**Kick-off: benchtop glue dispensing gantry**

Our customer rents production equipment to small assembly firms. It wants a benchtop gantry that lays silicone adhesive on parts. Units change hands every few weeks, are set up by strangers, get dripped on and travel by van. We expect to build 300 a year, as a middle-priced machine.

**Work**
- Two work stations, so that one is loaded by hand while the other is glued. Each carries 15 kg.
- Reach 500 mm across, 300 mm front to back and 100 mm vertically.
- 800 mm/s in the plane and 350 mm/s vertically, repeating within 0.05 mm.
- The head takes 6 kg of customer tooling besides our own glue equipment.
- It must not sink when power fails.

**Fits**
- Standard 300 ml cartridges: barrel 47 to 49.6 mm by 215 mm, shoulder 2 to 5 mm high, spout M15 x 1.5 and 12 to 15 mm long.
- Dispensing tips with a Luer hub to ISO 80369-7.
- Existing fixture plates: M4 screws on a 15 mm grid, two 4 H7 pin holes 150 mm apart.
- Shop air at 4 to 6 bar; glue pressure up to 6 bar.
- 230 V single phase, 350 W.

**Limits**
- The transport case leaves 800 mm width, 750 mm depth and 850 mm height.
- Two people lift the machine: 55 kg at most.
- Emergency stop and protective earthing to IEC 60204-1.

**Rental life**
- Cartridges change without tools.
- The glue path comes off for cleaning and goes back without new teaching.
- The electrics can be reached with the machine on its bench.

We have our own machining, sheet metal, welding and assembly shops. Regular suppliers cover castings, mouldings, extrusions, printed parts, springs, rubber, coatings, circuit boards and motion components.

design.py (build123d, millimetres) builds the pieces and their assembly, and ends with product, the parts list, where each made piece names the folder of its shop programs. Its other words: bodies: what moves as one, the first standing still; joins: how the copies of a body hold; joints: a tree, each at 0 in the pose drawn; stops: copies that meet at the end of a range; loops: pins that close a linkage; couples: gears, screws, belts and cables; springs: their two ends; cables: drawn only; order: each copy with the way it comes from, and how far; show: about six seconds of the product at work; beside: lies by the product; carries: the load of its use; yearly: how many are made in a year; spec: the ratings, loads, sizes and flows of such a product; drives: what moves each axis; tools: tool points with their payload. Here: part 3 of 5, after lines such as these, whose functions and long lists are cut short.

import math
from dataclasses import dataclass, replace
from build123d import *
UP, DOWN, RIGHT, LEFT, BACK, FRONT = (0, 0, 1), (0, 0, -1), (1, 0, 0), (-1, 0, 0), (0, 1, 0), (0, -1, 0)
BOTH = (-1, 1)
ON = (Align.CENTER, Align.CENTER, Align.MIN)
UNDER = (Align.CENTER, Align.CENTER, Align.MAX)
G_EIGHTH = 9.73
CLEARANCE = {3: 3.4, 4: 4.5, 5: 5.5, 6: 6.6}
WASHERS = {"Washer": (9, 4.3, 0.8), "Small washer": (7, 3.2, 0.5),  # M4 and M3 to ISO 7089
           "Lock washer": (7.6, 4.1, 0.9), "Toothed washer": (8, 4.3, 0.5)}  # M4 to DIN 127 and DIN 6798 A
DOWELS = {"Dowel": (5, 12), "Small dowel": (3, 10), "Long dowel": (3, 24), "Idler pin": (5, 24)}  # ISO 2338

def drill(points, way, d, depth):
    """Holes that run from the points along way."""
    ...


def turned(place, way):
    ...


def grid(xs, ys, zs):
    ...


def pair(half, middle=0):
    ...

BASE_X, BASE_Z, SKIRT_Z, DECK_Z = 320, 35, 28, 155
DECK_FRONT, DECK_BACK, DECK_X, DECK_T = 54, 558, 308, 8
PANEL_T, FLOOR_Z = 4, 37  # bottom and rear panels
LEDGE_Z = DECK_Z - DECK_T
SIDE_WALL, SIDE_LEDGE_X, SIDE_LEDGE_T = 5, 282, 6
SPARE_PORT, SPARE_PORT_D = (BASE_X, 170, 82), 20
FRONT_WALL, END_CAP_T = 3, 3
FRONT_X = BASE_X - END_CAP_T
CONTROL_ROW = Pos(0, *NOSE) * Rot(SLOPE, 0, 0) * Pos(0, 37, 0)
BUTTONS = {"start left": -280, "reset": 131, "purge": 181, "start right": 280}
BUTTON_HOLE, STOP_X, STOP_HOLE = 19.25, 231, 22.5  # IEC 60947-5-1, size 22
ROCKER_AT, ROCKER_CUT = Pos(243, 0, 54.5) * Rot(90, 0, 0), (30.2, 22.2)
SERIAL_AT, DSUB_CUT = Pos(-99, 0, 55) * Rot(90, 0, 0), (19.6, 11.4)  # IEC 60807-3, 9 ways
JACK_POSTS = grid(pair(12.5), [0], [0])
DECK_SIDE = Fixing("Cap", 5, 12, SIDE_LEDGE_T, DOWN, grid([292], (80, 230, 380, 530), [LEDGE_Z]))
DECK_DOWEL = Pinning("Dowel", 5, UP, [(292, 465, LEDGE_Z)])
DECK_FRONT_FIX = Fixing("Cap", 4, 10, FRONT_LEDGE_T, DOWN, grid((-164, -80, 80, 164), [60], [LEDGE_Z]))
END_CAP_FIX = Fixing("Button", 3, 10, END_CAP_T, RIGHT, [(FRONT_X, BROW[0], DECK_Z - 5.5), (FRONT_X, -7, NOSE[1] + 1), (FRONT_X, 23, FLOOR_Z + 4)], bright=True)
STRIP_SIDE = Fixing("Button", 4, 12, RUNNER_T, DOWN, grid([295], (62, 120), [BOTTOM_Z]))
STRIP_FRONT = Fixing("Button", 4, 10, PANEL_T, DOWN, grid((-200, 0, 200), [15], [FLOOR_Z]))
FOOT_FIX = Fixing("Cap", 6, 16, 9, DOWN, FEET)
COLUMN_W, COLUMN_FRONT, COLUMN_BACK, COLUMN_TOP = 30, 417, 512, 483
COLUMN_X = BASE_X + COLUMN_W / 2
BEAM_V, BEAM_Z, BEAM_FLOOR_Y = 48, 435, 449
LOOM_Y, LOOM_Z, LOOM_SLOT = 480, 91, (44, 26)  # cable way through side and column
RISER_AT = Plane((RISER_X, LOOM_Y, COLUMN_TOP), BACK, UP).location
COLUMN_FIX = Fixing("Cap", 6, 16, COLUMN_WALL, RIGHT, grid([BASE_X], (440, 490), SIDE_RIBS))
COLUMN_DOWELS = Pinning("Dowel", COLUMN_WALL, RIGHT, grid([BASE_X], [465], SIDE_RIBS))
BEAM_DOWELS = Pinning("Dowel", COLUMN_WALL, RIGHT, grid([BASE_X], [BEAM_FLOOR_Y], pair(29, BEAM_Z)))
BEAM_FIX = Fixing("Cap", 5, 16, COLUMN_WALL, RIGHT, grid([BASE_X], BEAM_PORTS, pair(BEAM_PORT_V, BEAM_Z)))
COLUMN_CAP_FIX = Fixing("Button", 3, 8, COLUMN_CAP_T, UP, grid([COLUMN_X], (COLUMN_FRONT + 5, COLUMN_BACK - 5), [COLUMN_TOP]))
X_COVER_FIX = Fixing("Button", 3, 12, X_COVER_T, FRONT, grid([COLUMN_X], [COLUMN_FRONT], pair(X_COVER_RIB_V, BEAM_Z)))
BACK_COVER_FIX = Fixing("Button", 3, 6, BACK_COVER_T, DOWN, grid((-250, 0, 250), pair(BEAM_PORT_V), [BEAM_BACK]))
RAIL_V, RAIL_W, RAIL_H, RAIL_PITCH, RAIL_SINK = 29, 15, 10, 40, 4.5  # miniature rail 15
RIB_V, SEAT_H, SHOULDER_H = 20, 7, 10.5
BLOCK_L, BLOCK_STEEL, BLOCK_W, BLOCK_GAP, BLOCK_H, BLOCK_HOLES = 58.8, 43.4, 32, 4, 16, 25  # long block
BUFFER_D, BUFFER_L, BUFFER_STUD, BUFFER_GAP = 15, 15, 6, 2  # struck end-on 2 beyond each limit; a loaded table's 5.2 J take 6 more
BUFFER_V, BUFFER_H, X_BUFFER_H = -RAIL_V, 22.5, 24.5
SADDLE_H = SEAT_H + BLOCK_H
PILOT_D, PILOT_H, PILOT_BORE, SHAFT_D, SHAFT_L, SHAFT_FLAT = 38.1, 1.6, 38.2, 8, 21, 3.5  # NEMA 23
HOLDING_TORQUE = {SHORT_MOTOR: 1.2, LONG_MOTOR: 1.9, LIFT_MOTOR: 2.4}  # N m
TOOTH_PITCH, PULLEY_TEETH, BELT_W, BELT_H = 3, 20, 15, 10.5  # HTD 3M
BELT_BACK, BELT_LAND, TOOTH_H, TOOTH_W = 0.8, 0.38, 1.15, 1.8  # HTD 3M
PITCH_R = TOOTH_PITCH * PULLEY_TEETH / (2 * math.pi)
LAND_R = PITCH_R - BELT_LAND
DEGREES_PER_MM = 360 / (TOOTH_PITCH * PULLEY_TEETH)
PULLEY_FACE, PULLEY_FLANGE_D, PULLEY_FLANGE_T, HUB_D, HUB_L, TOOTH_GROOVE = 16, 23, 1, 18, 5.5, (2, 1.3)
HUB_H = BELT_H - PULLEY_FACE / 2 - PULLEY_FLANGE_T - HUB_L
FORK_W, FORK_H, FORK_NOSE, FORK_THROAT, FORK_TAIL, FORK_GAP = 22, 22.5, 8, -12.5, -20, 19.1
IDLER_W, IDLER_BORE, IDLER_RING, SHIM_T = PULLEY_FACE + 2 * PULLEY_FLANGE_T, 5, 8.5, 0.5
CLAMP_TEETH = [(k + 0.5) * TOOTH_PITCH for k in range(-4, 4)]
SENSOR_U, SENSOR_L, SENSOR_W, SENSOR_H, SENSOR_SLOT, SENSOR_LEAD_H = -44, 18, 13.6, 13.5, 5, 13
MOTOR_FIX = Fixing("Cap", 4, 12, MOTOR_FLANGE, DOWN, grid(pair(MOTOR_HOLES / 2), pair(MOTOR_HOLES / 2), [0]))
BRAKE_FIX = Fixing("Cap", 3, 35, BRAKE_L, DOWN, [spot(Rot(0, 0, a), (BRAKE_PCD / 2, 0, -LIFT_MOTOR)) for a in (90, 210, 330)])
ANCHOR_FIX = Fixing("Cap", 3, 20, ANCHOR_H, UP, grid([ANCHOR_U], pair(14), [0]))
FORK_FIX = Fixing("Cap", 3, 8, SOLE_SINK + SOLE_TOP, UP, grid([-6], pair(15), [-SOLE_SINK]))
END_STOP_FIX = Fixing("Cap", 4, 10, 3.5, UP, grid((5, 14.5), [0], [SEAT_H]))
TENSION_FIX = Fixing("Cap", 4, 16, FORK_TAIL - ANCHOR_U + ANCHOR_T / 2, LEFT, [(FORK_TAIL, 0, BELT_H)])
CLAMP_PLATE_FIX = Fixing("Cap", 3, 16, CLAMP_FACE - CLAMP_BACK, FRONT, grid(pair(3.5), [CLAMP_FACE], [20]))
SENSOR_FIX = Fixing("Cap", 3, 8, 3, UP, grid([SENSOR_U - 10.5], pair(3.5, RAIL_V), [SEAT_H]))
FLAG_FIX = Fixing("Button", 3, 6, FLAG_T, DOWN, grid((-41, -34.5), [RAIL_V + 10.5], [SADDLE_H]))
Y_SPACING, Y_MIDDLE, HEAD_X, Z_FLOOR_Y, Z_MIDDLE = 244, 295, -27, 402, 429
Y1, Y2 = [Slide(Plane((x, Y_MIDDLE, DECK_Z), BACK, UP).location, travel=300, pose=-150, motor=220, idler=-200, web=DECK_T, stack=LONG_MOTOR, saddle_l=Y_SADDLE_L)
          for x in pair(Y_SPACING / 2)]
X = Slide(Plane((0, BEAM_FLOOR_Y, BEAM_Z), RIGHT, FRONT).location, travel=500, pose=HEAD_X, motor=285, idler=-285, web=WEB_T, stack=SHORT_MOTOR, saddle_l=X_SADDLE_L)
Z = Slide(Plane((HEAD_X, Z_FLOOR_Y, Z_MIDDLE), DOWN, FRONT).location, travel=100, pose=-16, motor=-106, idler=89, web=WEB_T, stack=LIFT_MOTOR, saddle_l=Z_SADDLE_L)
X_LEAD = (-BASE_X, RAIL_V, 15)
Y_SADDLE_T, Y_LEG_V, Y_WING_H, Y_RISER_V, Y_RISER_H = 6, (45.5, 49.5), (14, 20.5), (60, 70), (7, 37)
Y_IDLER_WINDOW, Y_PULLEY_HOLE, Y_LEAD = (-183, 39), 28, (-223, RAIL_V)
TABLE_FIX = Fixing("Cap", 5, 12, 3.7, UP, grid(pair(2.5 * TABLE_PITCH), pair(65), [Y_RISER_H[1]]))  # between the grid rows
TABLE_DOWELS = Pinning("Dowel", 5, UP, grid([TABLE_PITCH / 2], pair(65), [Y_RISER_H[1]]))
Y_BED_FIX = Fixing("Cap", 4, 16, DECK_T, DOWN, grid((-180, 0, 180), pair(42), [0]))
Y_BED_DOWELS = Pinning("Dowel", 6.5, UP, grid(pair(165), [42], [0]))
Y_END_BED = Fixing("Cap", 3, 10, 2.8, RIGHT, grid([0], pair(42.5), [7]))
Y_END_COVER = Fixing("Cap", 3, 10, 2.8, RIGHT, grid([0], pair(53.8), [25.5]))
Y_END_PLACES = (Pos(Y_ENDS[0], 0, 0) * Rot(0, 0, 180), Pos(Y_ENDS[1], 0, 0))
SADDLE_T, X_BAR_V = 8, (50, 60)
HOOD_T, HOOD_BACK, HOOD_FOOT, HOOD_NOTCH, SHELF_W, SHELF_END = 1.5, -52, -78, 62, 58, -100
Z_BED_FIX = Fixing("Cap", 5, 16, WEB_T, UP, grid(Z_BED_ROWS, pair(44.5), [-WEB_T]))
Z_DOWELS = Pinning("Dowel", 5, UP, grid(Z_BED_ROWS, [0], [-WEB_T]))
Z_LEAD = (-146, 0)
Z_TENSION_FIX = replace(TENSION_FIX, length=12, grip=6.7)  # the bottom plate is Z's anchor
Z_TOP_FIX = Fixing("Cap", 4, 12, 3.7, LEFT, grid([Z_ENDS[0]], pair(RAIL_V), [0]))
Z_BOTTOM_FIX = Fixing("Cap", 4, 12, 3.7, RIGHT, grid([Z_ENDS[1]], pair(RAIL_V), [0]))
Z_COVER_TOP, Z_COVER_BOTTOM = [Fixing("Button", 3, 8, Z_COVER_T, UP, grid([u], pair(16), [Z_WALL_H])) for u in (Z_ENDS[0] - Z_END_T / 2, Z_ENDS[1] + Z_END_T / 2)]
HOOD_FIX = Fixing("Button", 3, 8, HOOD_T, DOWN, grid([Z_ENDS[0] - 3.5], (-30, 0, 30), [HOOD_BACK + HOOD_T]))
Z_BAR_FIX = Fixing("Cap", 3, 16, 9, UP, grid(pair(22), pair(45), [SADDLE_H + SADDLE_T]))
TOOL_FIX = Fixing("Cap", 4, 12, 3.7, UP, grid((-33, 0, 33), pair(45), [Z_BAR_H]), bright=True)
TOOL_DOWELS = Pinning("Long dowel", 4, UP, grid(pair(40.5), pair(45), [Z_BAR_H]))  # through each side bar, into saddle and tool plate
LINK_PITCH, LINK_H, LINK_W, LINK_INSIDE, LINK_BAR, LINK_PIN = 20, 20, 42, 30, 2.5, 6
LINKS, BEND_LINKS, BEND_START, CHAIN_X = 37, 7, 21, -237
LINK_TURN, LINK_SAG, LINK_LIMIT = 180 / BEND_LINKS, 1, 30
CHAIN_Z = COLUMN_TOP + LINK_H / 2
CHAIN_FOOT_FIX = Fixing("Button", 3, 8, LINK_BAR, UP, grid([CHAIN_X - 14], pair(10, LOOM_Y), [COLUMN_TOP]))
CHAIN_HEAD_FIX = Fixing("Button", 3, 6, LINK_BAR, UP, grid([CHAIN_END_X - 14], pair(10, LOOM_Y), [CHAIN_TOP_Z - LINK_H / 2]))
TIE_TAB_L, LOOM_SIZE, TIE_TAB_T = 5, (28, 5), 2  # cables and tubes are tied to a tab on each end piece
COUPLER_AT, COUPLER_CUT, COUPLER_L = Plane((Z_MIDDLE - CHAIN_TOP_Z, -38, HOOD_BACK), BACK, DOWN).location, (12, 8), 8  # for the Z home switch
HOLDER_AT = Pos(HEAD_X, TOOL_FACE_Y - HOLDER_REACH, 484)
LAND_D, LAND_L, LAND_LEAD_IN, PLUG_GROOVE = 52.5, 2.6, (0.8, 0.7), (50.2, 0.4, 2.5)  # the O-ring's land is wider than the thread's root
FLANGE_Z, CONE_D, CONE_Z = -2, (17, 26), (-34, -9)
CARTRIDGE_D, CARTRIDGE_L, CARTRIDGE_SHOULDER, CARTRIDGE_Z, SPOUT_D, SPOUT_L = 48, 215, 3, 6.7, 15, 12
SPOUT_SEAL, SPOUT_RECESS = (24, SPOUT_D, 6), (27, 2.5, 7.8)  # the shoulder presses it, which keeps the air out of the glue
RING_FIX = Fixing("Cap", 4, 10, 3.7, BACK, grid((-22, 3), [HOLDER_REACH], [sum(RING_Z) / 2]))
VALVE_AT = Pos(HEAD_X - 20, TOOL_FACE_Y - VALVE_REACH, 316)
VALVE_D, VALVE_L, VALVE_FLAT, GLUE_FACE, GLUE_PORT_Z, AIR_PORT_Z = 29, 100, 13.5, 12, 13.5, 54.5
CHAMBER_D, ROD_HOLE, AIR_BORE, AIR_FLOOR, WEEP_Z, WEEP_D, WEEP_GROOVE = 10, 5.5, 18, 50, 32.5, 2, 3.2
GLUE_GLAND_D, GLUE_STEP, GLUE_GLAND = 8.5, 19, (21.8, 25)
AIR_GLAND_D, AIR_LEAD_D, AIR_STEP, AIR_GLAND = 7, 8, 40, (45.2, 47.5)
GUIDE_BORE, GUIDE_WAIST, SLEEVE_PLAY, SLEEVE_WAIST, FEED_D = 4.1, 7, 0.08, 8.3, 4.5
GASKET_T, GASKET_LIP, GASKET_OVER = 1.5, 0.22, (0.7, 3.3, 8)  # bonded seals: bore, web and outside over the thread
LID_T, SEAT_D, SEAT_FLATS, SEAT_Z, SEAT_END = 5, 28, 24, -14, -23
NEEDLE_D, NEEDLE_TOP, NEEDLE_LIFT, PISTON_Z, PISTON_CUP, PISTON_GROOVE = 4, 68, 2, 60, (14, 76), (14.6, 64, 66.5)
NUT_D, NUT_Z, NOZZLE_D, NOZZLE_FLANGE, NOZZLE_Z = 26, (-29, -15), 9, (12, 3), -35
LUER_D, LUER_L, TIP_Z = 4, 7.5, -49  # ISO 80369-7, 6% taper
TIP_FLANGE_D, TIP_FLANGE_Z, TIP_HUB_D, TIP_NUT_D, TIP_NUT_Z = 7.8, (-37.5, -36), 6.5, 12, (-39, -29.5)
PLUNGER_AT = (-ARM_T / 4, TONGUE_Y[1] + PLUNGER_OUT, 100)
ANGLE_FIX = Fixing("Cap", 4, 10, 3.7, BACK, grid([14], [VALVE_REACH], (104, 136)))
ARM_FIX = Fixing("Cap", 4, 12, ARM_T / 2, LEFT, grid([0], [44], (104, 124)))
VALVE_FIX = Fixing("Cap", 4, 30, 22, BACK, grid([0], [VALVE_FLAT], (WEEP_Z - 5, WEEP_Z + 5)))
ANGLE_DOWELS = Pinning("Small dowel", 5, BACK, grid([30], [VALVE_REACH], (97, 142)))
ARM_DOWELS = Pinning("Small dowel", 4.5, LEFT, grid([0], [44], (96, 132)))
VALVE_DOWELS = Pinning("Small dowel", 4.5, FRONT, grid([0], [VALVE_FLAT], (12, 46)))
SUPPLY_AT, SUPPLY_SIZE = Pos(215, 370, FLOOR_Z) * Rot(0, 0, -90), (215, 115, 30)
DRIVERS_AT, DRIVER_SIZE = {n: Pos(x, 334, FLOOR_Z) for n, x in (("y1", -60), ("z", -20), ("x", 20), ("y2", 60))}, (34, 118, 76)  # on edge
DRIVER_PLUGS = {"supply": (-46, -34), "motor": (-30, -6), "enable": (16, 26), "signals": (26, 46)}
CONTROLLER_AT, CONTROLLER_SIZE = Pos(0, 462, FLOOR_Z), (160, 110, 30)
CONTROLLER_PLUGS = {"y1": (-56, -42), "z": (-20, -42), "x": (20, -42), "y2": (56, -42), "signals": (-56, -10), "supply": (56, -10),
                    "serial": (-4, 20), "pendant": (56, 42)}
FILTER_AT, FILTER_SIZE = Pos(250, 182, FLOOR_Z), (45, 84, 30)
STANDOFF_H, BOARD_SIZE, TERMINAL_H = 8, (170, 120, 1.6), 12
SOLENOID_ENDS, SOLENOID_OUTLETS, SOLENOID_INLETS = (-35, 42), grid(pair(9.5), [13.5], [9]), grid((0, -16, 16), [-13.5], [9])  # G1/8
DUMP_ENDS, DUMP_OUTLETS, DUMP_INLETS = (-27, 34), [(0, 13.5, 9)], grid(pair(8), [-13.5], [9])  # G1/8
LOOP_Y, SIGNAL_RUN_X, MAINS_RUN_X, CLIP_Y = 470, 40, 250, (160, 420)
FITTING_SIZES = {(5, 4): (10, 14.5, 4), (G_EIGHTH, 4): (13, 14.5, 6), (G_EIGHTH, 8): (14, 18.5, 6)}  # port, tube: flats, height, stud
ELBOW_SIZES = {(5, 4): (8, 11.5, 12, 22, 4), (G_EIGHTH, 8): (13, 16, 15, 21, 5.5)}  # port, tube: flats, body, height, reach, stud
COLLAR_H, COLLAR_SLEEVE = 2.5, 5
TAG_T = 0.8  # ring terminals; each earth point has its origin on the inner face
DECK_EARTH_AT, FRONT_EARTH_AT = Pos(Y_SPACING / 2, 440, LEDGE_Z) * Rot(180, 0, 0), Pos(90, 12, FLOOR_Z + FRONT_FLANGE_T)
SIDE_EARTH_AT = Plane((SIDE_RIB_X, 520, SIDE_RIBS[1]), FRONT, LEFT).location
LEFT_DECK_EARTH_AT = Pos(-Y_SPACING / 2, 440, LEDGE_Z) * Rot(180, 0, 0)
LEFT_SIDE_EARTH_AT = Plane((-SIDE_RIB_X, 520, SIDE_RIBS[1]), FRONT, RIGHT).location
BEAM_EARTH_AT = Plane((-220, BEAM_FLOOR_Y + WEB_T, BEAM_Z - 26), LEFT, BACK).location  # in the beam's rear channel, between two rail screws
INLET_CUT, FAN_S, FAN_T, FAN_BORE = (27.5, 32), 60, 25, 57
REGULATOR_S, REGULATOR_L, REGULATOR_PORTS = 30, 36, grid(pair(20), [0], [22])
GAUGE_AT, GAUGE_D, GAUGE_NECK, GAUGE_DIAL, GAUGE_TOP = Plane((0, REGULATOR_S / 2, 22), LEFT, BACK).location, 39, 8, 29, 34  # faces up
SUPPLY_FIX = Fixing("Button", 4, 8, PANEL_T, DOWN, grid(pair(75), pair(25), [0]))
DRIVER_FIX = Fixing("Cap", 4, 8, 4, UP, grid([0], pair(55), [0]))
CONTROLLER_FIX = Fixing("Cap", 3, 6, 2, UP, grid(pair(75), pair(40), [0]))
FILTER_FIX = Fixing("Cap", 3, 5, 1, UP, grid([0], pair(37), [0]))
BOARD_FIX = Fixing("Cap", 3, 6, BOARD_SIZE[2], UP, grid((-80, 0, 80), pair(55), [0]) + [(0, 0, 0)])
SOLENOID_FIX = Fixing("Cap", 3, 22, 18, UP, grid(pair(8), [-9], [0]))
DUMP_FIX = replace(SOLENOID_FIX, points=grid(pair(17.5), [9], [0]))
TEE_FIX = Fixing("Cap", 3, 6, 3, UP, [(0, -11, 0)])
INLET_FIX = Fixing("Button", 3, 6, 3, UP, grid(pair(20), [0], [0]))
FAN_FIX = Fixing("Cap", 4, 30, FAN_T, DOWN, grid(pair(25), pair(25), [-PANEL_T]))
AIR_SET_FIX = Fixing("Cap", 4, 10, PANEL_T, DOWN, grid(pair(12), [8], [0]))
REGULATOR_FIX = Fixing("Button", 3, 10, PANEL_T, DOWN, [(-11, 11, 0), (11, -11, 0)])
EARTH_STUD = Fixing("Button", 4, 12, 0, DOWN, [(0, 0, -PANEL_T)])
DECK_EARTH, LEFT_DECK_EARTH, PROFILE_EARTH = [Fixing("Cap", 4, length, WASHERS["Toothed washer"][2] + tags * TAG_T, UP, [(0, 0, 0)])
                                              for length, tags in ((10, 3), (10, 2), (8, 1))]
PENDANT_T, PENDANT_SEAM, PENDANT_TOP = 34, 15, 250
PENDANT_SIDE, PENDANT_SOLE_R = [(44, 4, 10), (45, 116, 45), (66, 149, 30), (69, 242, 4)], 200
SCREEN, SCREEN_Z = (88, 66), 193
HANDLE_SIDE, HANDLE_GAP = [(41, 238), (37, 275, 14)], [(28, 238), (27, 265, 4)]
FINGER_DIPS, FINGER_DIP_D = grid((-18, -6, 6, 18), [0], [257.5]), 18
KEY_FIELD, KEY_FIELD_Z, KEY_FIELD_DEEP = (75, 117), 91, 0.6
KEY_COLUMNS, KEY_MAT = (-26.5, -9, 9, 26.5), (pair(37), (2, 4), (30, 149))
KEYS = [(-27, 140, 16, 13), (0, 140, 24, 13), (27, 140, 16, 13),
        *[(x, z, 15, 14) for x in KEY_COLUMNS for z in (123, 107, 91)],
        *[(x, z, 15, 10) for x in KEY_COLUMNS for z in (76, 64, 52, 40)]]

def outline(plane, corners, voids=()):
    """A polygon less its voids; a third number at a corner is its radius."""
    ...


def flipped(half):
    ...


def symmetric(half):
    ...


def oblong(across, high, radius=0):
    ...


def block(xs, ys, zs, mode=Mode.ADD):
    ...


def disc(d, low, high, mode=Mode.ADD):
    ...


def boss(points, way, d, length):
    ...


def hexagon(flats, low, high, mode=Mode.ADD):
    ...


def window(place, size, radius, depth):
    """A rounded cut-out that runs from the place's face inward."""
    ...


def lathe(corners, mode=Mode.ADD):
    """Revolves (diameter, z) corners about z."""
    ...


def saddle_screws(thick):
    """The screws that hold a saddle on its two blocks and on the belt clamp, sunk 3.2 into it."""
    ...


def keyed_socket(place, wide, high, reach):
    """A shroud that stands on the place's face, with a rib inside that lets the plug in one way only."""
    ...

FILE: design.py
def make_belt(axis):
    """An endless belt round pulley and idler, with its teeth in those of the saddle's clamp. Trapezoid teeth"""
    near, far = sorted((axis.motor, axis.idler))
    run, wrap = far - near, math.pi * PITCH_R

    def along(s, radius):
        s = (s + axis.pose + CLAMP_TEETH[0] - near) % (2 * (run + wrap))
        start, end, hand = (near, far, 1) if s < run + wrap else (far, near, -1)
        s %= run + wrap
        turn = max(s - run, 0) / PITCH_R
        return (start + hand * s if s < run else end + hand * radius * math.sin(turn)), hand * radius * math.cos(turn)

    tooth = ((-TOOTH_W / 2, 0.02), (-TOOTH_W / 4, -TOOTH_H), (TOOTH_W / 4, -TOOTH_H), (TOOTH_W / 2, 0.02))
    teeth = [along(k * TOOTH_PITCH + s, LAND_R + h) for k in range(round(2 * (run + wrap) / TOOTH_PITCH)) for s, h in tooth]
    with BuildPart() as belt:
        with BuildSketch(Plane.XY.offset(BELT_H - BELT_W / 2)):
            with Locations(((near + far) / 2, 0)):
                SlotCenterToCenter(run, 2 * (PITCH_R + BELT_BACK))
            Polygon(*teeth[::-1], align=None, mode=Mode.SUBTRACT)
        extrude(amount=BELT_W)
    return belt.part


def make_home_switch():
    with BuildPart() as switch:
        across = pair(SENSOR_W / 2, RAIL_V)
        block((SENSOR_U - SENSOR_L, SENSOR_U), across, (SEAT_H, SEAT_H + SENSOR_FIX.grip))
        block((SENSOR_U - 7, SENSOR_U), across, (SEAT_H, SEAT_H + SENSOR_H))
        block((SENSOR_U - 7, SENSOR_U), pair(SENSOR_SLOT / 2, RAIL_V), (SEAT_H + 6, SEAT_H + SENSOR_H), Mode.SUBTRACT)
        block((SENSOR_U - SENSOR_L, SENSOR_U - SENSOR_L + 4), pair(3, RAIL_V), (SEAT_H, SENSOR_LEAD_H + 2))  # its lead is moulded in
        SENSOR_FIX.clear()
    return switch.part


def make_coupler():
    wide, high = COUPLER_CUT
    with BuildPart() as coupler:
        block(pair(wide / 2 + 1.5), pair(high / 2 + 1), (0, 1))
        for side in (Location(), Rot(0, 180, 0)):
            keyed_socket(side, wide - 0.4, high - 0.4, COUPLER_L)
        for hand in BOTH:  # snap wedges
            extrude(outline(Plane.XZ, [(hand * (wide / 2 - 0.3), -HOOD_T), (hand * (wide / 2 + 0.4), -HOOD_T - 0.1), (hand * (wide / 2 - 0.3), -6)]), 2, both=True)
    return coupler.part


def make_buffer():
    with BuildPart() as buffer:
        lathe([(0, -BUFFER_STUD), (4, -BUFFER_STUD), (4, 0), (BUFFER_D, 0), (BUFFER_D, BUFFER_L, 1), (0, BUFFER_L)])
    return buffer.part


# ---- Drag chain. A link's eyes lie at the origin, its pins one pitch along x.
def chain_cheeks(eyes=True, pins=True):
    r, inner, outer = LINK_H / 2, LINK_INSIDE / 2, LINK_W / 2
    split = (inner + outer) / 2
    layers = [(inner, outer, (6 * eyes, LINK_PITCH - 6 * pins), [], [0] * eyes + [LINK_PITCH] * pins)]
    if eyes:
        layers.append((split + 0.1, outer, (0, LINK_PITCH - 6), [0], [LINK_PITCH] * pins))
    if pins:
        layers.append((inner, split - 0.1, (6, LINK_PITCH), [LINK_PITCH], [0] * eyes))
    for near, far, span, rounds, hollows in layers:
        with BuildSketch(Plane.XZ.offset(near), Plane.XZ.offset(-far)) as cheek:
            Polygon(*oblong(span, pair(r)), align=None)
            for x in rounds:
                with Locations((x, 0)):
                    Circle(r - 0.4)
            for x in hollows:
                with Locations((x, 0)):
                    Circle(r + 0.2, mode=Mode.SUBTRACT)
        extrude(cheek.sketch, far - near)
    for hand in BOTH:
        if eyes:
            drill([(0, hand * split, 0)], (0, hand, 0), LINK_PIN + 0.2, outer)
        if pins:
            boss([(LINK_PITCH, hand * inner, 0)], (0, hand, 0), LINK_PIN, outer - inner - 0.8)


def make_chain_link():
    """Its outer bar meets the next link's when the chain is straight, its inner bar at the full bend."""
    r = LINK_H / 2
    straight, bent = [r * math.tan(math.radians(angle / 2)) for angle in (LINK_SAG, LINK_LIMIT)]
    with BuildPart() as link:
        block((straight, LINK_PITCH - straight), pair(LINK_INSIDE / 2 - 0.2), (-r, LINK_BAR - r))
        block((bent, LINK_PITCH - bent), pair(LINK_INSIDE / 2 - 0.2), (r - LINK_BAR, r))
        for hand in BOTH:
            block((8, LINK_PITCH - 3), pair(LINK_INSIDE / 2), (hand * (r - LINK_BAR), hand * r))
        chain_cheeks()
    return link.part


def chain_angles(shift=0):
    """How far each pivot is bent, with the X saddle moved by shift."""
    start = BEND_START + shift / (2 * LINK_PITCH)
    return [LINK_TURN * max(0, min(k + 1, start + BEND_LINKS) - max(k, start)) for k in range(LINKS + 1)]


def chain_places():
    """The place of each link, and last of the end piece on the Z hood."""
    place, places = Pos(CHAIN_X - LINK_PITCH, LOOM_Y, CHAIN_Z), []
    for angle in chain_angles():
        place = place * Pos(LINK_PITCH, 0, 0) * Rot(0, -angle, 0)
        places.append(place)
    return places


def tie_tab(root, hand):
    across, under = pair(LOOM_SIZE[0] / 2), LOOM_SIZE[1] / 2
    block((root - hand * TIE_TAB_T, root), across, (hand * under, hand * LINK_H / 2))
    block((root, root + hand * TIE_TAB_L), across, (hand * under, hand * (under + TIE_TAB_T)))


def make_cable_tie():
    side, top = [size / 2 for size in LOOM_SIZE]
    with BuildPart() as tie:
        extrude(outline(Plane.YZ, oblong(pair(side + 1), (-top - TIE_TAB_T - 1, top + 1), 1), [oblong(pair(side), (-top - TIE_TAB_T, top))]), 1.25, both=True)
        block(pair(2.2), (side + 0.5, side + 4.5), pair(2))
    return tie.part


def make_chain_foot():
    with BuildPart() as end:
        block((0, LINK_PITCH - 8), pair(LINK_INSIDE / 2), (-LINK_H / 2, LINK_BAR - LINK_H / 2))
        chain_cheeks(eyes=False)
        tie_tab(0, -1)
        CHAIN_FOOT_FIX.at(Pos(LINK_PITCH - CHAIN_X, -LOOM_Y, -CHAIN_Z)).clear()
    return end.part

def make_chain_head():
    with BuildPart() as end:
        block((8, LINK_PITCH), pair(LINK_INSIDE / 2), (LINK_H / 2 - LINK_BAR, LINK_H / 2))
        chain_cheeks(pins=False)
        tie_tab(LINK_PITCH, 1)
        drill(grid([14], pair(10), [0]), UP, CLEARANCE[3], LINK_H)
    return end.part


# ---- Controls; each has its origin on the panel's face
def make_button_body():
    with BuildPart() as body:
        lathe([(0, -30), (17, -30), (17, -16), (19, -16), (19, 0), (22, 0), (22, 0.8), (18, 2), (14.7, 2), (14.7, -6), (0, -6)])
        with Locations(*grid(pair(2.5), [0], [-30])):
            Box(0.8, 2.8, 7, align=UNDER)
    return body.part


def make_button():
    with BuildPart() as button:
        lathe([(0, -3.5), (14.5, -3.5), (14.5, 2.3, 0.6), (0, 2.3)])
    return button.part


def make_stop_body():
    with BuildPart() as body:
        lathe([(0, -15), (22, -15), (22, 0), (29.5, 0), (29.5, 6, 1.2), (18.2, 6), (18.2, -4), (0, -4)])
    return body.part


def make_stop_head():
    with BuildPart() as head:
        lathe([(0, 0), (18, 0), (18, 10.5), (32, 10.5, 1.5), (32, 22, 7), (0, 22)])
    return head.part


def make_stop_contacts():
    with BuildPart() as contacts:
        block(pair(14), pair(14), (-21, -11))
        block(pair(10), pair(19), (-47, -21))
        disc(22, -15, -11, Mode.SUBTRACT)
    return contacts.part


def make_rocker_housing():
    long, wide = ROCKER_CUT
    with BuildPart() as housing:
        extrude(outline(Plane.XY, oblong(pair(16.5), pair(12.5), 1)), 2.2)
        extrude(outline(Plane.XY, oblong(pair(long / 2 - 0.1), pair(wide / 2 - 0.1), 1.6)), -17)
        for hand in BOTH:  # snap wedges
            extrude(outline(Plane.XZ, [(hand * (long / 2 - 0.2), -FRONT_WALL), (hand * (long / 2 + 0.5), -FRONT_WALL - 0.1), (hand * (long / 2 - 0.2), -11)]), 5, both=True)
        block(pair(12.5), pair(9.2), (-6, 3), Mode.SUBTRACT)
        drill([(0, -10.2, 1)], BACK, 1.3, 20.4)
        with Locations(*grid(pair(5), pair(5.5), [-17])):
            Box(0.8, 6.3, 9, align=UNDER)
    return housing.part


def make_rocker():
    with BuildPart() as rocker:
        extrude(outline(Plane.XZ, [(-11.5, -2.5), (11.8, 0.5), (11.2, 6, 0.5), (0, 2.8, 15), (-12, 2.8, 0.5)]), 9, both=True)
        boss([(0, -10.1, 1)], BACK, 1.2, 20.2)
    return rocker.part


def make_dsub_socket():
    with BuildPart() as socket:
        extrude(outline(Plane.XY, oblong(pair(15.4), pair(6.25), 1)), 1)
        extrude(outline(Plane.XY, symmetric([(7.2, -3.9, 2), (8.6, 3.9, 2)])), 6)
        extrude(outline(Plane.XY, oblong(pair(9.6), pair(5.5), 2)), -8)
        drill(grid([2.77 * k for k in range(-2, 3)], [1.42], [6]) + grid([2.77 * (k - 1.5) for k in range(4)], [-1.42], [6]), DOWN, 1.1, 4)
        drill(JACK_POSTS, UP, 3.1, 1)
    return socket.part


def make_dsub_plug():
    with BuildPart() as plug:
        extrude(outline(Plane.XZ, symmetric([(9.5, 1.5), (9.5, 6), (15.5, 6), (15.5, 18, 2), (6, 40, 2)])), 7.5, both=True)
        extrude(outline(Plane.XY, symmetric([(7.2, -3.9, 2), (8.6, 3.9, 2)])), 6, mode=Mode.SUBTRACT)
        boss([(x, y, 6) for x, y, _ in JACK_POSTS], DOWN, 3, 3)  # captive locking screws
    return plug.part


# ---- Bought electrics
def make_mains_inlet():  # IEC 60320 C14
    with BuildPart() as inlet:
        extrude(outline(Plane.XY, symmetric([(15.5, -18, 2), (26.5, 0, 5), (15.5, 18, 2)])), INLET_FIX.grip)
        extrude(outline(Plane.XY, oblong(pair(13.6), pair(15.8), 2)), -24)
        extrude(outline(Plane.XY.offset(3), symmetric([(12.2, -3, 1), (12.2, 8), (7.5, 13)])), -17, mode=Mode.SUBTRACT)
        block(pair(11), (-14, -6), (3, 4))  # fuse drawer
        with Locations((-7, 3, -2), (7, 3, -2), (0, 7, -2)):
            Box(1.5, 4, 30, align=UNDER)
        INLET_FIX.clear()
    return inlet.part


def make_power_supply():
    long, wide, high = SUPPLY_SIZE
    with BuildPart() as supply:
        Box(long, wide, high, align=ON)
        block((long / 2 - 17, long / 2), pair(wide / 2 - 2), (6, high), Mode.SUBTRACT)
        with Locations((-45, 0, high)), GridLocations(7, 1, 8, 1):  # fan grille
            Box(4, 56, 4, mode=Mode.SUBTRACT)
        SUPPLY_FIX.tap(5)
    return supply.part


def make_supply_terminals():
    with BuildPart() as strip:
        with Locations((SUPPLY_SIZE[0] / 2 - 9, 0, 6)):
            Box(14, 86.7, 12, align=ON)
            with GridLocations(1, 9.5, 1, 10):  # barriers
                Box(14, 1.2, 19, align=ON)
    return strip.part


def make_driver():
    wide, long, high = DRIVER_SIZE
    with BuildPart() as driver:
        Box(wide, long, DRIVER_FIX.grip, align=ON)
        Box(wide, long - 18, high - 10, align=ON)
        for span in DRIVER_PLUGS.values():  # plug-in terminals
            block(pair(7), span, (high - 10, high))
        DRIVER_FIX.clear()
    return driver.part


def make_controller():
    wide, long, high = CONTROLLER_SIZE
    with BuildPart() as controller:
        Box(wide, long, CONTROLLER_FIX.grip, align=ON)
        Box(wide - 20, long, high - 6, align=ON)
        with Locations(*[(*p, high - 6) for p in CONTROLLER_PLUGS.values()]):
            Box(22, 10, 6, align=ON)
        CONTROLLER_FIX.clear()
    return controller.part


def make_mains_filter():
    wide, long, high = FILTER_SIZE
    with BuildPart() as can:
        Box(20, long, FILTER_FIX.grip, align=ON)
        extrude(outline(Plane.XY, oblong(pair(wide / 2), pair(long / 2 - 12), 3)), high - 8)
        FILTER_FIX.clear()
    return can.part


def make_filter_terminals():
    wide, long, high = FILTER_SIZE
    with BuildPart() as top:
        extrude(outline(Plane.XY.offset(high), oblong(pair(wide / 2 - 2), pair(long / 2 - 13), 3)), -8)
    return top.part


def make_fan_frame():
    with BuildPart() as frame:
        extrude(outline(Plane.XY.offset(-PANEL_T), oblong(pair(FAN_S / 2), pair(FAN_S / 2), 4)), -FAN_T)
        disc(FAN_BORE, -PANEL_T - FAN_T, 0, Mode.SUBTRACT)
        disc(31, -PANEL_T - 3, -PANEL_T)
        disc(8, -PANEL_T - 20, -PANEL_T)
        with Locations((0, 0, -PANEL_T)), PolarLocations(22, 4):
            Box(14, 3, 3, align=UNDER)
        FAN_FIX.clear()
    return frame.part


def make_fan_rotor():
    with BuildPart() as rotor:
        disc(31, -PANEL_T - 23, -PANEL_T - 4)
        with Locations((0, 0, -PANEL_T - 13.5)), PolarLocations(20, 7):
            Box(13, 1, 18, rotation=(35, 0, 0))
        disc(8.1, -PANEL_T - 20, 0, Mode.SUBTRACT)
    return rotor.part


def make_connection_board():
    with BuildPart() as board:
        Box(*BOARD_SIZE, align=ON)
        drill(BOARD_FIX.points, UP, 3.2, BOARD_SIZE[2])
    return board.part


# ---- Bought fluid parts
def make_fitting(port, tube):
    """A straight push-in fitting; its thread points down from z = 0."""
    flats, high, stud = FITTING_SIZES[port, tube]
    with BuildPart() as fitting:
        hexagon(flats, 0, 4.5)
        disc(port, -stud, 0)
        disc(tube + 5.6, 0, high)
        disc(tube, 3, high, Mode.SUBTRACT)
        disc(tube + 2, high - COLLAR_SLEEVE, high, Mode.SUBTRACT)
        disc(tube - 1.5, -stud, high, Mode.SUBTRACT)
    return fitting.part


def make_elbow(port, tube):
    """A swivelling push-in elbow; the tube enters from +x."""
    flats, d, high, reach, stud = ELBOW_SIZES[port, tube]
    with BuildPart() as elbow:
        hexagon(flats, 0, 4)
        lathe([(0, -stud), (port, -stud), (port, 4), (d, 4), (d, high + d / 2, d / 4), (0, high + d / 2)])
        boss([(0, 0, high)], RIGHT, d - 0.6, reach)
        drill([(3, 0, high)], RIGHT, tube, reach)
        drill([(reach, 0, high)], LEFT, tube + 2, COLLAR_SLEEVE)
        drill([(0, 0, high)], RIGHT, tube - 2, reach)
        disc(tube - 1.5, -stud, high + tube / 2, Mode.SUBTRACT)
    return elbow.part


def make_collar(tube):
    with BuildPart() as collar:
        lathe([(tube, -COLLAR_SLEEVE), (tube + 2, -COLLAR_SLEEVE), (tube + 2, 0), (tube + 6, 0), (tube + 6, COLLAR_H, 0.6), (tube, COLLAR_H)])
    return collar.part


def spool_valve(ends, outlets, inlets, fixing):
    with BuildPart() as valve:
        block(ends, pair(13.5), (0, fixing.grip))
        block((ends[1], ends[1] + 26), (-13.5, 30), (0, fixing.grip))  # coil and plug
        drill(outlets, FRONT, G_EIGHTH, 8)
        drill(inlets, BACK, G_EIGHTH, 8)
        fixing.clear()
    return valve.part


def make_solenoid_valve():
    return spool_valve(SOLENOID_ENDS, SOLENOID_OUTLETS, SOLENOID_INLETS, SOLENOID_FIX)


def make_dump_valve():
    return spool_valve(DUMP_ENDS, DUMP_OUTLETS, DUMP_INLETS, DUMP_FIX)


def make_silencer():
    with BuildPart() as silencer:
        hexagon(12, 0, 3)
        lathe([(0, -6), (G_EIGHTH, -6), (G_EIGHTH, 3), (7, 12), (0, 12)])
    return silencer.part


def make_filter_regulator():
    with BuildPart() as unit:
        block(pair(20), pair(15), (0, 40))
        boss([(0, 15, 20)], BACK, 28, 30)  # knob
        boss([(0, -15, 20)], FRONT, 32, 48)  # bowl
        boss([(0, -63, 20)], FRONT, 9, 10)  # drain
        disc(28, 40, 52)  # gauge
        for hand in BOTH:
            drill([(20 * hand, 0, 20)], (-hand, 0, 0), G_EIGHTH, 8)
        AIR_SET_FIX.tap(8)
    return unit.part


def make_cartridge_regulator():
    left, right = REGULATOR_PORTS
    with BuildPart() as unit:
        Box(REGULATOR_S, REGULATOR_S, REGULATOR_L, align=ON)
        lathe([(0, REGULATOR_L), (14, REGULATOR_L), (14, REGULATOR_L + 6), (18, REGULATOR_L + 6), (18, REGULATOR_L + 22, 2), (0, REGULATOR_L + 22)])  # locking knob
        boss([left], RIGHT, 9, right[0] - left[0])
        drill([left], RIGHT, 4, 12)
        drill([right], LEFT, 4, 12)
        drill([GAUGE_AT.position], FRONT, G_EIGHTH, 10)
        REGULATOR_FIX.tap(8)
    return unit.part


def make_gauge():
    with BuildPart() as gauge:
        disc(G_EIGHTH, -8, 0)
        Box(14, 14, GAUGE_NECK, align=ON)
        lathe([(0, GAUGE_NECK), (GAUGE_D, GAUGE_NECK, 2), (GAUGE_D, GAUGE_TOP, 1), (GAUGE_D - 5, GAUGE_TOP), (GAUGE_D - 5, GAUGE_DIAL), (0, GAUGE_DIAL)])
        disc(4, GAUGE_DIAL, GAUGE_DIAL + 1.5)
        extrude(outline(Plane.XY.offset(GAUGE_DIAL + 1), symmetric([(1, -5), (0.2, 14)])), 0.5)
    return gauge.part


def make_gauge_dial():
    with BuildPart() as dial:
        with BuildSketch(Plane.XY.offset(GAUGE_DIAL)):
            Circle(GAUGE_D / 2 - 2.5)
            Circle(2, mode=Mode.SUBTRACT)
            with PolarLocations(GAUGE_D / 2 - 5, 21, -45, 270, endpoint=True):
                Rectangle(2.4, 0.5, mode=Mode.SUBTRACT)
        extrude(amount=0.5)
    return dial.part


def make_tee():
    with BuildPart() as tee:
        block(pair(5), (-15, 4), (0, TEE_FIX.grip))
        block(pair(4), pair(4), (0, 9))
        boss([(-18, 0, 9)], RIGHT, 10.5, 36)
        disc(10, 9, 27)
        drill([(-18, 0, 9)], RIGHT, 4, 36)
        disc(3.9, 9, 27, Mode.SUBTRACT)
        TEE_FIX.clear()
    return tee.part


def make_cartridge():
    end, barrel = CARTRIDGE_Z - SPOUT_L, CARTRIDGE_Z + CARTRIDGE_SHOULDER
    top = barrel + CARTRIDGE_L
    with BuildPart() as cartridge:
        lathe([(9, end), (SPOUT_D, end), (SPOUT_D, CARTRIDGE_Z), (CARTRIDGE_D, barrel), (CARTRIDGE_D, top), (CARTRIDGE_D - 2, top), (CARTRIDGE_D - 2, barrel + 1.5), (9, CARTRIDGE_Z + 1.5)])
    return cartridge.part


def make_plunger():
    d, top = CARTRIDGE_D - 2, CARTRIDGE_Z + CARTRIDGE_SHOULDER + CARTRIDGE_L - 2
    with BuildPart() as plunger:
        lathe([(0, top - 26), (d, top - 20), (d, top), (d - 2.4, top), (d - 2.4, top - 19), (0, top - 24.5)])
    return plunger.part


def make_dispensing_tip():
    (flange, top), floor = TIP_FLANGE_Z, NOZZLE_Z - LUER_L
    with BuildPart() as tip:
        lathe([(LUER_D + 0.06 * (top - floor), top), (TIP_FLANGE_D, top), (TIP_FLANGE_D, flange), (TIP_HUB_D, flange), (TIP_HUB_D, floor),
               (5, floor - 2.5), (1.3, floor - 2.5), (1.3, TIP_Z), (0.9, TIP_Z), (0.9, floor - 1.5), (LUER_D, floor)])
    return tip.part


# ---- Teach pendant, bought with the motion controller
def pendant_shell(near, far, rounded):
    """One half of the case, from y = near to far, with the edge of one face rounded."""
    (shoulder, high, corner) = PENDANT_SIDE[-1]
    with BuildPart() as shell:
        extrude(outline(Plane.XZ.offset(-near), [(0, -1.5, PENDANT_SOLE_R), *PENDANT_SIDE, (0, 2 * PENDANT_TOP - high - 1, 280), *flipped(PENDANT_SIDE)]), near - far)
        fillet(shell.faces().sort_by(Axis.Y)[rounded].edges(), corner - 0.5)
        add(make_pendant_handle(), mode=Mode.SUBTRACT)
    return shell.part


def key_sketch(grow):
    with BuildSketch(Plane.XZ.offset(-2)) as keys:
        for x, z, wide, high in KEYS:
            with Locations((x, z)):
                RectangleRounded(wide + grow, high + grow, 2.5)
    return keys.sketch


def make_pendant_front():
    with BuildPart() as front:
        add(pendant_shell(0, PENDANT_SEAM, 0))
        window(Pos(0, 0, SCREEN_Z) * Rot(90, 0, 0), SCREEN, 2, 4)
        window(Pos(0, 0, KEY_FIELD_Z) * Rot(90, 0, 0), KEY_FIELD, 4, KEY_FIELD_DEEP)
        extrude(key_sketch(0.4), 2, mode=Mode.SUBTRACT)
        block(*KEY_MAT, Mode.SUBTRACT)
    return front.part


def make_pendant_back():
    return pendant_shell(PENDANT_SEAM, PENDANT_T, -1)


def make_pendant_handle():
    with BuildPart() as handle:
        extrude(outline(Plane.XZ.offset(-PENDANT_SEAM), [*symmetric(HANDLE_SIDE), *symmetric(HANDLE_GAP)[::-1]]), 6, both=True)
        fillet([*handle.edges().group_by(Axis.Y)[0], *handle.edges().group_by(Axis.Y)[-1]], 2)
        drill(FINGER_DIPS, BACK, FINGER_DIP_D, PENDANT_T)
    return handle.part


def make_pendant_screen():
    with BuildPart() as screen:
        block(pair(SCREEN[0] / 2 - 3), (1.5, 4), pair(SCREEN[1] / 2 - 2, SCREEN_Z))
    return screen.part


def make_pendant_keypad():
    with BuildPart() as keypad:
        block(*KEY_MAT)
        extrude(key_sketch(0), 3.5)
    return keypad.part


# ---- Where each copy goes, on which body, and at which step of the assembly
PLACES, BODIES, SCREWS = {}, {"frame": []}, {}
JOINS, JOINTS, COUPLES, DRIVES, STOPS = [], [], [], [], []
HERE = Location()


def put(name, place, body="frame"):
    """Places one more copy of a piece and gives its name."""
    PLACES.setdefault(name, []).append(place)
    copy = f"{name}-{len(PLACES[name])}"
    BODIES.setdefault(body, []).append(copy)
    return copy


def last(name):
    return f"{name}-{len(PLACES[name])}"


def join(one, other, how):
    JOINS.append([last(one), last(other), how])


def joint(name, kind, on, place, axis, **more):
    JOINTS.append({"name": name, "type": kind, "on": on, "moves": name, "at": tuple(place.position), "axis": turned(place, axis), **more})


class Bench:
    """A sequence of assembly steps. Places and ways are given in its own frame."""

    def __init__(self, frame=HERE, body="frame", steps=None):
        self.frame, self.body, self.steps = frame, body, [] if steps is None else steps

    def on(self, frame=HERE, body=None):
        return Bench(self.frame * frame, body or self.body, self.steps)

    def aside(self, frame=HERE, body=None):
        return Bench(self.frame * frame, body or self.body)

    def step(self, copies, way, travel):
        self.steps.append({"put": copies, "from": turned(self.frame, way), "travel": travel} if self.steps else {"put": copies})

    def fit(self, name, way=UP, travel=60, at=(HERE,), along=()):
        """Fits copies of a piece; along lists the (piece, body) that come with it as one unit."""
        self.step([put(piece, self.frame * place, body) for place in at for piece, body in [(name, self.body), *along]], way, travel)

    def route(self, *moves):
        """Brings the last step's copies in by several straight moves, listed from their place outward."""
        self.steps[-1] = {"put": self.steps[-1]["put"], "path": [turned(self.frame, move) for move in moves]}

    def screw(self, *fixings, washer=None):
        for fixing in fixings:
            kind, seats = (fixing.head, fixing.size, fixing.length, fixing.bright), [facing(p, fixing.way) for p in fixing.seats()]
            name = screw_name(*kind)
            SCREWS[name] = kind
            if washer:
                self.fit(washer, fixing.way, 10, seats)
                seats = [seat * Pos(0, 0, WASHERS[washer][2]) for seat in seats]
            self.fit(name, fixing.way, fixing.length + 2, seats)

    def set_screw(self, length, tip, way):
        self.fit(f"Set screw M3x{length}", way, length + 5, [facing(tip, way) * Pos(0, 0, length)])

    def pin(self, dowels, into):
        for point in dowels.points:
            self.fit(dowels.name, dowels.way, dowels.sunk() + 5, [facing(point, dowels.way) * Pos(0, 0, -dowels.sunk())])
            join(dowels.name, into, "press")

    def mount(self, name, group, way, travel=80):
        self.steps.append({"group": name, "steps": group.steps})
        self.step(["@" + name], way, travel)


def screw_name(head, size, length, bright):
    return f"{head} screw M{size}x{length}" + " zinc" * bright


def facing(point, way):
    return Plane(point, z_dir=way).location


def fit_fitting(bench, name, port, tube, place):
    """Screws in a push-in fitting or elbow with its release collar, and gives the place of its mouth."""
    if "elbow" in name:
        _, _, high, reach, _ = ELBOW_SIZES[port, tube]
        mouth = bench.frame * place * Pos(reach, 0, high) * Rot(0, 90, 0)
    else:
        mouth = bench.frame * place * Pos(0, 0, FITTING_SIZES[port, tube][1])
    bench.step([put(name, bench.frame * place, bench.body), put(name + " collar", mouth, bench.body)], turned(place, UP), 10)
    join(name + " collar", name, "press")  # it is captive in the fitting as sold, and slides a little to free the tube
    return mouth * Pos(0, 0, COLLAR_H)


def fit_dsub(bench):
    bench.fit("D sub socket")
    bench.fit("Jack post", at=[Pos(x, y, 1) for x, y, _ in JACK_POSTS])


def fit_earth(bench, fixing, *angles):
    """Ring terminals under a lock washer: on a stud with a nut, or under a screw with a toothed washer that bites the bare seat. Gives their places."""
    seat = Pos(0, 0, 0 if fixing is EARTH_STUD else WASHERS["Toothed washer"][2])
    tags = [seat * Pos(0, 0, k * TAG_T) * Rot(0, 0, angle) for k, angle in enumerate(angles)]
    top = Pos(0, 0, len(tags) * TAG_T)
    if fixing is EARTH_STUD:
        bench.screw(fixing)
    else:
        bench.fit("Toothed washer", UP, 20)
    for tag in tags:
        bench.fit("Ring terminal", UP, 20, [tag])
    if fixing is EARTH_STUD:
        bench.fit("Lock washer", UP, 20, [top])
        bench.fit("Nut", UP, 20, [top * Pos(0, 0, WASHERS["Lock washer"][2])])
    else:
        bench.screw(fixing, washer="Lock washer")
    return [bench.frame * tag for tag in tags]


def motor_turn(axis):
    """Z's socket faces left; the others face the idler."""
    return Rot(0, 0, 0 if axis is Z else -90)


def mesh(axis, wheel):
    """The turn at which a toothed wheel, at its place along the axis, takes the belt's teeth."""
    return Rot(0, 0, -DEGREES_PER_MM * ((axis.pose + CLAMP_TEETH[0] - wheel) % TOOTH_PITCH))


def fit_drive(bed, axis, name, moves, saddle, saddle_t, speed, stops=()):
    """Builds guides, belt, motor and saddle onto a bed, and lists the joints that they make."""
    letter, rotor, idler = name[0].upper(), f"{name} rotor", f"{name} idler"
    rider = bed.on(Pos(axis.pose, 0, 0), moves)
    rails = [Pos(0, v, 0) for v in pair(RAIL_V)]
    bed.fit(f"{letter} rail", at=rails)
    bed.screw(axis.rail_screws())
    rider.fit("Ball block", LEFT, axis.travel / 2 + axis.pose + 2 * BLOCK_L, rails)
    for end in stops:
        stop = bed.on(end)
        stop.fit("End stop")
        stop.screw(END_STOP_FIX)
        stop.fit("Buffer", at=[facing((0, 0, BUFFER_H), RIGHT)])
        stop.route((BUFFER_STUD + 0.5, 0, 0), (0, 0, 40))
    bed.on(axis.at_home()).fit("Home switch")
    bed.on(axis.at_home()).screw(SENSOR_FIX)

    stator, shaft = f"{letter} motor", f"{letter} motor shaft"
    phase = mesh(axis, axis.motor)
    motor = bed.aside(axis.at_motor())
    motor.step([put(stator, motor.frame * motor_turn(axis), bed.body), put(shaft, motor.frame * phase, rotor)], UP, 0)
    pulley = motor.on(Pos(0, 0, axis.web) * phase, rotor)
    pulley.fit("Pulley")
    for way, seat in ((RIGHT, SHAFT_FLAT), (BACK, SHAFT_D / 2)):
        pulley.set_screw(5, Vector(way) * seat + (0, 0, HUB_H + HUB_L / 2), way)
    if axis is Z:
        motor.step([put("Brake", motor.frame, bed.body), put("Brake disc", motor.frame * phase, rotor)], DOWN, 40)
        motor.screw(BRAKE_FIX)
    bed.mount(f"{name} motor", motor, DOWN)
    bed.on(axis.at_motor()).screw(MOTOR_FIX)

    loop, (low, high) = bed.aside(), pair(IDLER_W / 2, BELT_H)
    fork, clamp = loop.on(axis.at_idler()), loop.on(Pos(axis.pose, 0, 0), moves)
    fork.step([put("Idler inner ring", fork.frame * Pos(0, 0, low), bed.body), put("Idler pulley", fork.frame * mesh(axis, axis.idler), idler)], UP, 0)
    loop.steps.append({"put": [put(f"{letter} belt", loop.frame, bed.body)], "in_place": "threaded"})  # the loop is laid round the idler
    fork.fit("Shim", DOWN, 10, [Pos(0, 0, low - SHIM_T)])
    fork.fit("Shim", UP, 10, [Pos(0, 0, high)])
    fork.fit("Idler fork", LEFT, 30)
    fork.fit("Idler pin", at=[Pos(0, 0, FORK_H - DOWELS["Idler pin"][1])])
    join("Idler pin", "Idler fork", "press")
    clamp.fit("Belt clamp")
    clamp.fit("Clamp plate", BACK)
    clamp.screw(CLAMP_PLATE_FIX)
    bed.mount(f"{name} belt", loop, UP)
    tensioner = bed.on(axis.at_idler())
    tensioner.screw(FORK_FIX, washer="Small washer")
    if axis is not Z:
        tensioner.fit("Tension anchor")
        tensioner.screw(ANCHOR_FIX, TENSION_FIX)

    carrier = rider.aside()
    carrier.fit(saddle)
    carrier.fit("Home flag", DOWN)
    carrier.screw(FLAG_FIX)
    rider.mount(f"{name} saddle", carrier, UP)
    rider.screw(*saddle_screws(saddle_t))

    joint(name, "slide", bed.body, axis.saddle() * Pos(0, RAIL_V, SADDLE_H), RIGHT, moves=moves, range=pair(axis.travel / 2, -axis.pose))
    joint(rotor, "hinge", bed.body, motor.frame, UP)
    joint(idler, "hinge", bed.body, fork.frame * Pos(0, 0, BELT_H), UP)
    belt = last(f"{letter} belt")
    COUPLES.append({"follows": rotor, "drive": name, "ratio": -DEGREES_PER_MM, "between": [last("Pulley"), last("Belt clamp")], "belt": belt})
    COUPLES.append({"follows": idler, "drive": rotor, "between": [last("Idler pulley"), last("Pulley")], "belt": belt})
    pull = 1000 * HOLDING_TORQUE[axis.stack] / PITCH_R  # peak at a crawl; on 36 V over half of it is left at top speed, and half counts as rated
    DRIVES.append({"joint": name, "by": [last(stator), last(shaft)], "rated": int(pull / 2), "peak": int(pull), "speed": speed, "brake": axis is Z})


MOUTHS = {}
line = Bench()

# Base and controls
line.fit("Deck")
for piece, dowel in (("Right side", DECK_DOWEL), ("Left side", DECK_DOWEL.mirrored())):
    flank = line.aside()
    flank.fit(piece)
    flank.pin(dowel, piece)
    line.mount(piece.lower(), flank, DOWN)
line.screw(DECK_SIDE, DECK_SIDE.mirrored())
SIDE_TAGS = fit_earth(line.on(SIDE_EARTH_AT), PROFILE_EARTH, 0)
LEFT_SIDE_TAGS = fit_earth(line.on(LEFT_SIDE_EARTH_AT), PROFILE_EARTH, 0)
line.on(facing(SPARE_PORT, RIGHT)).fit("Hole plug")
join("Hole plug", "Right side", "snap")
fascia = line.aside()
fascia.fit("Front panel")
for label, x in BUTTONS.items():
    hole = fascia.on(CONTROL_ROW * Pos(x, 0, 0))
    hole.fit("Button body", along=[("Button", label)])
    hole.fit("Button nut", DOWN, 40, [Pos(0, 0, -FRONT_WALL - 3)])
    joint(label, "slide", "frame", hole.frame, DOWN, range=[0, 2.5])
STOP_AT = CONTROL_ROW * Pos(STOP_X, 0, 0)
fascia.on(STOP_AT).fit("Stop body", along=[("Stop head", "stop")])
fascia.on(STOP_AT).fit("Stop nut", DOWN, 40, [Pos(0, 0, -FRONT_WALL - 6)])
fascia.on(STOP_AT).fit("Stop contacts", DOWN, 30)
joint("stop", "slide", "frame", STOP_AT, DOWN, range=[0, 4])
fascia.on(ROCKER_AT).fit("Rocker housing", along=[("Rocker", "mains switch")])
join("Rocker housing", "Front panel", "snap")
joint("mains switch", "hinge", "frame", ROCKER_AT * Pos(0, 0, 1), BACK, range=[0, 16])
fit_dsub(fascia.on(SERIAL_AT))
FRONT_TAGS = fit_earth(fascia.on(FRONT_EARTH_AT), PROFILE_EARTH, 0)
line.mount("fascia", fascia, FRONT)
line.screw(DECK_FRONT_FIX)
line.fit("Front end cap", RIGHT, at=[Pos(FRONT_X, 0, 0)])
line.fit("Front end cap", LEFT, at=[Pos(-BASE_X, 0, 0)])
line.screw(END_CAP_FIX, END_CAP_FIX.mirrored())
DECK_TAGS = fit_earth(line.on(DECK_EARTH_AT), DECK_EARTH, 15, 90, -25)
LEFT_DECK_TAGS = fit_earth(line.on(LEFT_DECK_EARTH_AT), LEFT_DECK_EARTH, 205, 165)
for x, y, z in grid((SIGNAL_RUN_X, MAINS_RUN_X), CLIP_Y, [LEDGE_Z]):
    line.fit("Cable clip", DOWN, at=[Pos(x, y, z) * Rot(180, 0, 0)])
    join("Cable clip", "Deck", "glue")
line.fit("Floor strip", BACK, DECK_BACK)
line.screw(STRIP_FRONT, STRIP_SIDE, STRIP_SIDE.mirrored())
for feet in (FOOT_FIX, FOOT_FIX.mirrored()):
    for x, y, _ in feet.points:
        line.fit("Foot", DOWN, at=[Pos(x, y, 0)])
        line.fit("Foot pad", DOWN, at=[Pos(x, y, 0)])
        join("Foot pad", "Foot", "glue")
    line.screw(feet)

# Y modules
for label, slide, table in (("y1", Y1, "left table"), ("y2", Y2, "right table")):
    module = line.on(slide.place)
    module.pin(Y_BED_DOWELS, "Deck")
    module.fit("Y bed")
    module.screw(Y_BED_FIX)
    module.fit("Long cable bush", UP, 20, [Pos(*Y_LEAD, SEAT_H)])
    join("Long cable bush", "Deck", "press")
    fit_drive(module, slide, label, table, "Y saddle", Y_SADDLE_T, 800, slide.ends())
    module.fit("Y cover")
    for end in Y_END_PLACES:
        module.on(end).fit("Y end plate", RIGHT)
        module.on(end).screw(Y_END_BED, Y_END_COVER)
    line.on(slide.saddle(), table).pin(TABLE_DOWELS, "Y saddle")
    line.on(slide.saddle(), table).fit("Table")
    line.on(slide.saddle(), table).screw(TABLE_FIX)

# Bridge
line.pin(COLUMN_DOWELS, "Right side")
line.pin(COLUMN_DOWELS.mirrored(), "Left side")
line.fit("Right column", RIGHT)
line.on(X.place * X.ends()[1]).fit("Buffer", RIGHT, 20, [facing((0, 0, X_BUFFER_H), RIGHT)])
line.screw(COLUMN_FIX)
bridge = line.aside(X.place)
bridge.fit("Beam")
fit_drive(bridge, X, "x", "x carriage", "X saddle", SADDLE_T, 800)
bridge.on(X.place.inverse() * RISER_AT).fit("Loom bush", UP, 20)
join("Loom bush", "Beam", "press")
BEAM_TAGS = fit_earth(bridge.on(X.place.inverse() * BEAM_EARTH_AT), PROFILE_EARTH, 0)
for dowels in (BEAM_DOWELS, BEAM_DOWELS.mirrored()):
    bridge.pin(dowels.at(X.place.inverse()), "Beam")
line.mount("beam", bridge, LEFT, 30)
line.screw(BEAM_FIX)
line.fit("Loom bush", RIGHT, 20, [Plane((SIDE_WALL - BASE_X, LOOM_Y, LOOM_Z), BACK, RIGHT).location])
join("Loom bush", "Left side", "press")
upright = line.aside()
upright.fit("Left column")
upright.on(X.place * X.ends()[0]).fit("Buffer", RIGHT, 20, [facing((0, 0, X_BUFFER_H), RIGHT)])
upright.on(X.place).fit("Short cable bush", RIGHT, 10, [facing(X_LEAD, RIGHT)])
join("Short cable bush", "Left column", "press")
upright.fit("Loom bush", RIGHT, 20, [Plane((-BASE_X, LOOM_Y, BEAM_Z), BACK, RIGHT).location])
join("Loom bush", "Left column", "press")
line.mount("left column", upright, LEFT)
line.screw(COLUMN_FIX.mirrored(), BEAM_FIX.mirrored())
line.fit("Column cap", at=[Pos(x, (COLUMN_FRONT + COLUMN_BACK) / 2, COLUMN_TOP) for x in pair(COLUMN_X)])
line.screw(COLUMN_CAP_FIX, COLUMN_CAP_FIX.mirrored())

line.on(X.place).fit("X cover")
line.screw(X_COVER_FIX, X_COVER_FIX.mirrored())
line.on(X.place).fit("Beam back cover", DOWN)
line.on(X.place).screw(BACK_COVER_FIX)

# Z unit
lift = line.on(Z.place, "x carriage")
lift.pin(Z_DOWELS, "X saddle")
lift.fit("Z bed")
lift.screw(Z_BED_FIX)
lift.fit("Short cable bush", UP, 20, [Pos(*Z_LEAD, 0)])
join("Short cable bush", "Z bed", "press")
fit_drive(lift, Z, "z", "head", "Z saddle", SADDLE_T, 350, Z.ends()[:1])
for label, turn in (("right", 0), ("left", 180)):
    cheek = line.aside(Z.saddle() * Rot(0, 0, turn), "head")
    cheek.fit("Z side bar")
    cheek.pin(replace(TOOL_DOWELS, points=[p for p in TOOL_DOWELS.points if p[1] > 0]), "Z side bar")
    line.mount(f"{label} side bar", cheek, FRONT)
line.on(Z.saddle(), "head").screw(Z_BAR_FIX)
lift.fit("Z top plate", LEFT)
sole = lift.aside()
sole.fit("Z bottom plate")
sole.on(Z.ends()[1]).fit("Buffer", RIGHT, 20, [facing((0, 0, BUFFER_H), RIGHT)])
lift.mount("z bottom plate", sole, RIGHT, 30)
lift.screw(Z_TOP_FIX)
for fixing in (Z_BOTTOM_FIX, Z_TENSION_FIX.at(Z.at_idler())):
    lift.screw(fixing)
    lift.route((20, 0, 0), (0, 0, Z_FLOOR_Y + 40))  # brought in over the tables
lift.fit("Z cover")
lift.screw(Z_COVER_TOP, Z_COVER_BOTTOM)
cowl = line.aside(body="x carriage")
cowl.on(Z.place).fit("Z hood")
for x, y, z in CHAIN_HEAD_FIX.points:
    cowl.fit("Clinch nut", DOWN, 10, [facing((x, y, z - HOOD_T), DOWN)])
    join("Clinch nut", "Z hood", "press")
cowl.on(Z.place * COUPLER_AT).fit("Sensor coupler", UP, 15)
join("Sensor coupler", "Z hood", "snap")
lift.mount("hood", cowl, DOWN)
lift.route((0, 0, -COUPLER_L - 2), (-100, 0, 0))
lift.screw(HOOD_FIX)

# Valve, holder and tool plate
valve = line.aside(VALVE_AT, "head")
valve.fit("Valve body")
valve.fit("Upper rod seal", DOWN, at=[Pos(0, 0, sum(AIR_GLAND) / 2)])
valve.fit("Needle guide", DOWN, at=[Rot(0, 0, 90)])
valve.set_screw(8, (0, GUIDE_WAIST / 2, WEEP_Z), BACK)
valve.fit("Rod seal", DOWN, at=[Pos(0, 0, sum(GLUE_GLAND) / 2)])
valve.fit("Seat seal ring", DOWN, at=[Pos(0, 0, -GASKET_T)], along=[("Seat seal lip", "head")])
valve.fit("Valve seat", DOWN)
stem = valve.aside(body="needle")
stem.fit("Valve piston")
stem.fit("Piston ring", DOWN, 10, [Pos(0, 0, sum(PISTON_GROOVE[1:]) / 2)])
stem.fit("Valve needle", DOWN)
valve.mount("needle", stem, UP, 130)
valve.fit("Valve spring", at=[Pos(0, 0, PISTON_CUP[1])])
valve.fit("Lid seal ring", at=[Pos(0, 0, VALVE_L)], along=[("Lid seal lip", "head")])
valve.fit("Valve lid")
valve.fit("Nozzle", DOWN)
valve.fit("Nozzle nut", DOWN)
valve.fit("Dispensing tip", DOWN)
valve.fit("Tip nut", DOWN)
MOUTHS["shut"] = fit_fitting(valve, "Air fitting", 5, 4, Pos(0, 0, VALVE_L + GASKET_T + LID_T))
MOUTHS["open"] = fit_fitting(valve, "Air elbow", 5, 4, Pos(0, -VALVE_FLAT, AIR_PORT_Z) * Rot(90, 0, 0) * Rot(0, 0, 135))
MOUTHS["glue in"] = fit_fitting(valve, "Glue elbow", G_EIGHTH, 8, Pos(0, -GLUE_FACE, GLUE_PORT_Z) * Rot(90, 0, 0) * Rot(0, 0, 45))
arm = valve.aside()
arm.fit("Valve arm")
arm.pin(VALVE_DOWELS, "Valve arm")
valve.mount("valve arm", arm, BACK)
valve.screw(VALVE_FIX)
joint("needle", "slide", "head", VALVE_AT * Pos(0, 0, PISTON_Z), UP, range=[0, NEEDLE_LIFT])
STOPS += [{"joint": "needle", "at": 0, "between": ["Valve needle-1", "Valve seat-1"]}, {"joint": "needle", "at": NEEDLE_LIFT, "between": ["Valve piston-1", "Valve lid-1"]}]
PISTON_AREA = math.pi / 4 * (AIR_BORE ** 2 - NEEDLE_D ** 2)
# The air's force at 0.4 and 0.6 MPa, of which the spring takes up to 59 N when the valve opens
DRIVES.append({"joint": "needle", "by": ["Valve body-1", "Valve piston-1"], "rated": int(0.4 * PISTON_AREA), "peak": int(0.6 * PISTON_AREA), "speed": 100})

tool = line.aside(body="head")
tool.on(Z.saddle()).fit("Tool plate")
tool.on(VALVE_AT).fit("Ball plunger", BACK, 30, [facing(PLUNGER_AT, FRONT)])
tool.on(HOLDER_AT).fit("Holder clamp", FRONT)
tool.on(HOLDER_AT).screw(RING_FIX)
bracket = tool.aside(VALVE_AT)
bracket.fit("Valve angle")
bracket.pin(ANGLE_DOWELS, "Valve angle")
bracket.pin(ARM_DOWELS, "Valve angle")
tool.mount("valve angle", bracket, FRONT)
tool.on(VALVE_AT).screw(ANGLE_FIX)
tool.mount("valve", valve, LEFT)
tool.on(VALVE_AT).screw(ARM_FIX)
line.mount("tool", tool, FRONT)
line.on(Z.saddle(), "head").screw(TOOL_FIX)

holder = line.aside(HOLDER_AT, "head")
holder.fit("Holder cone")
MOUTHS["glue out"] = fit_fitting(holder, "Large fitting", G_EIGHTH, 8, facing((0, 0, CONE_Z[0]), DOWN))
holder.fit("Cone ring", at=[Pos(0, 0, sum(PLUG_GROOVE[1:]) / 2)])
holder.fit("Spout seal", at=[Pos(0, 0, SPOUT_RECESS[1])])
holder.fit("Holder tube")
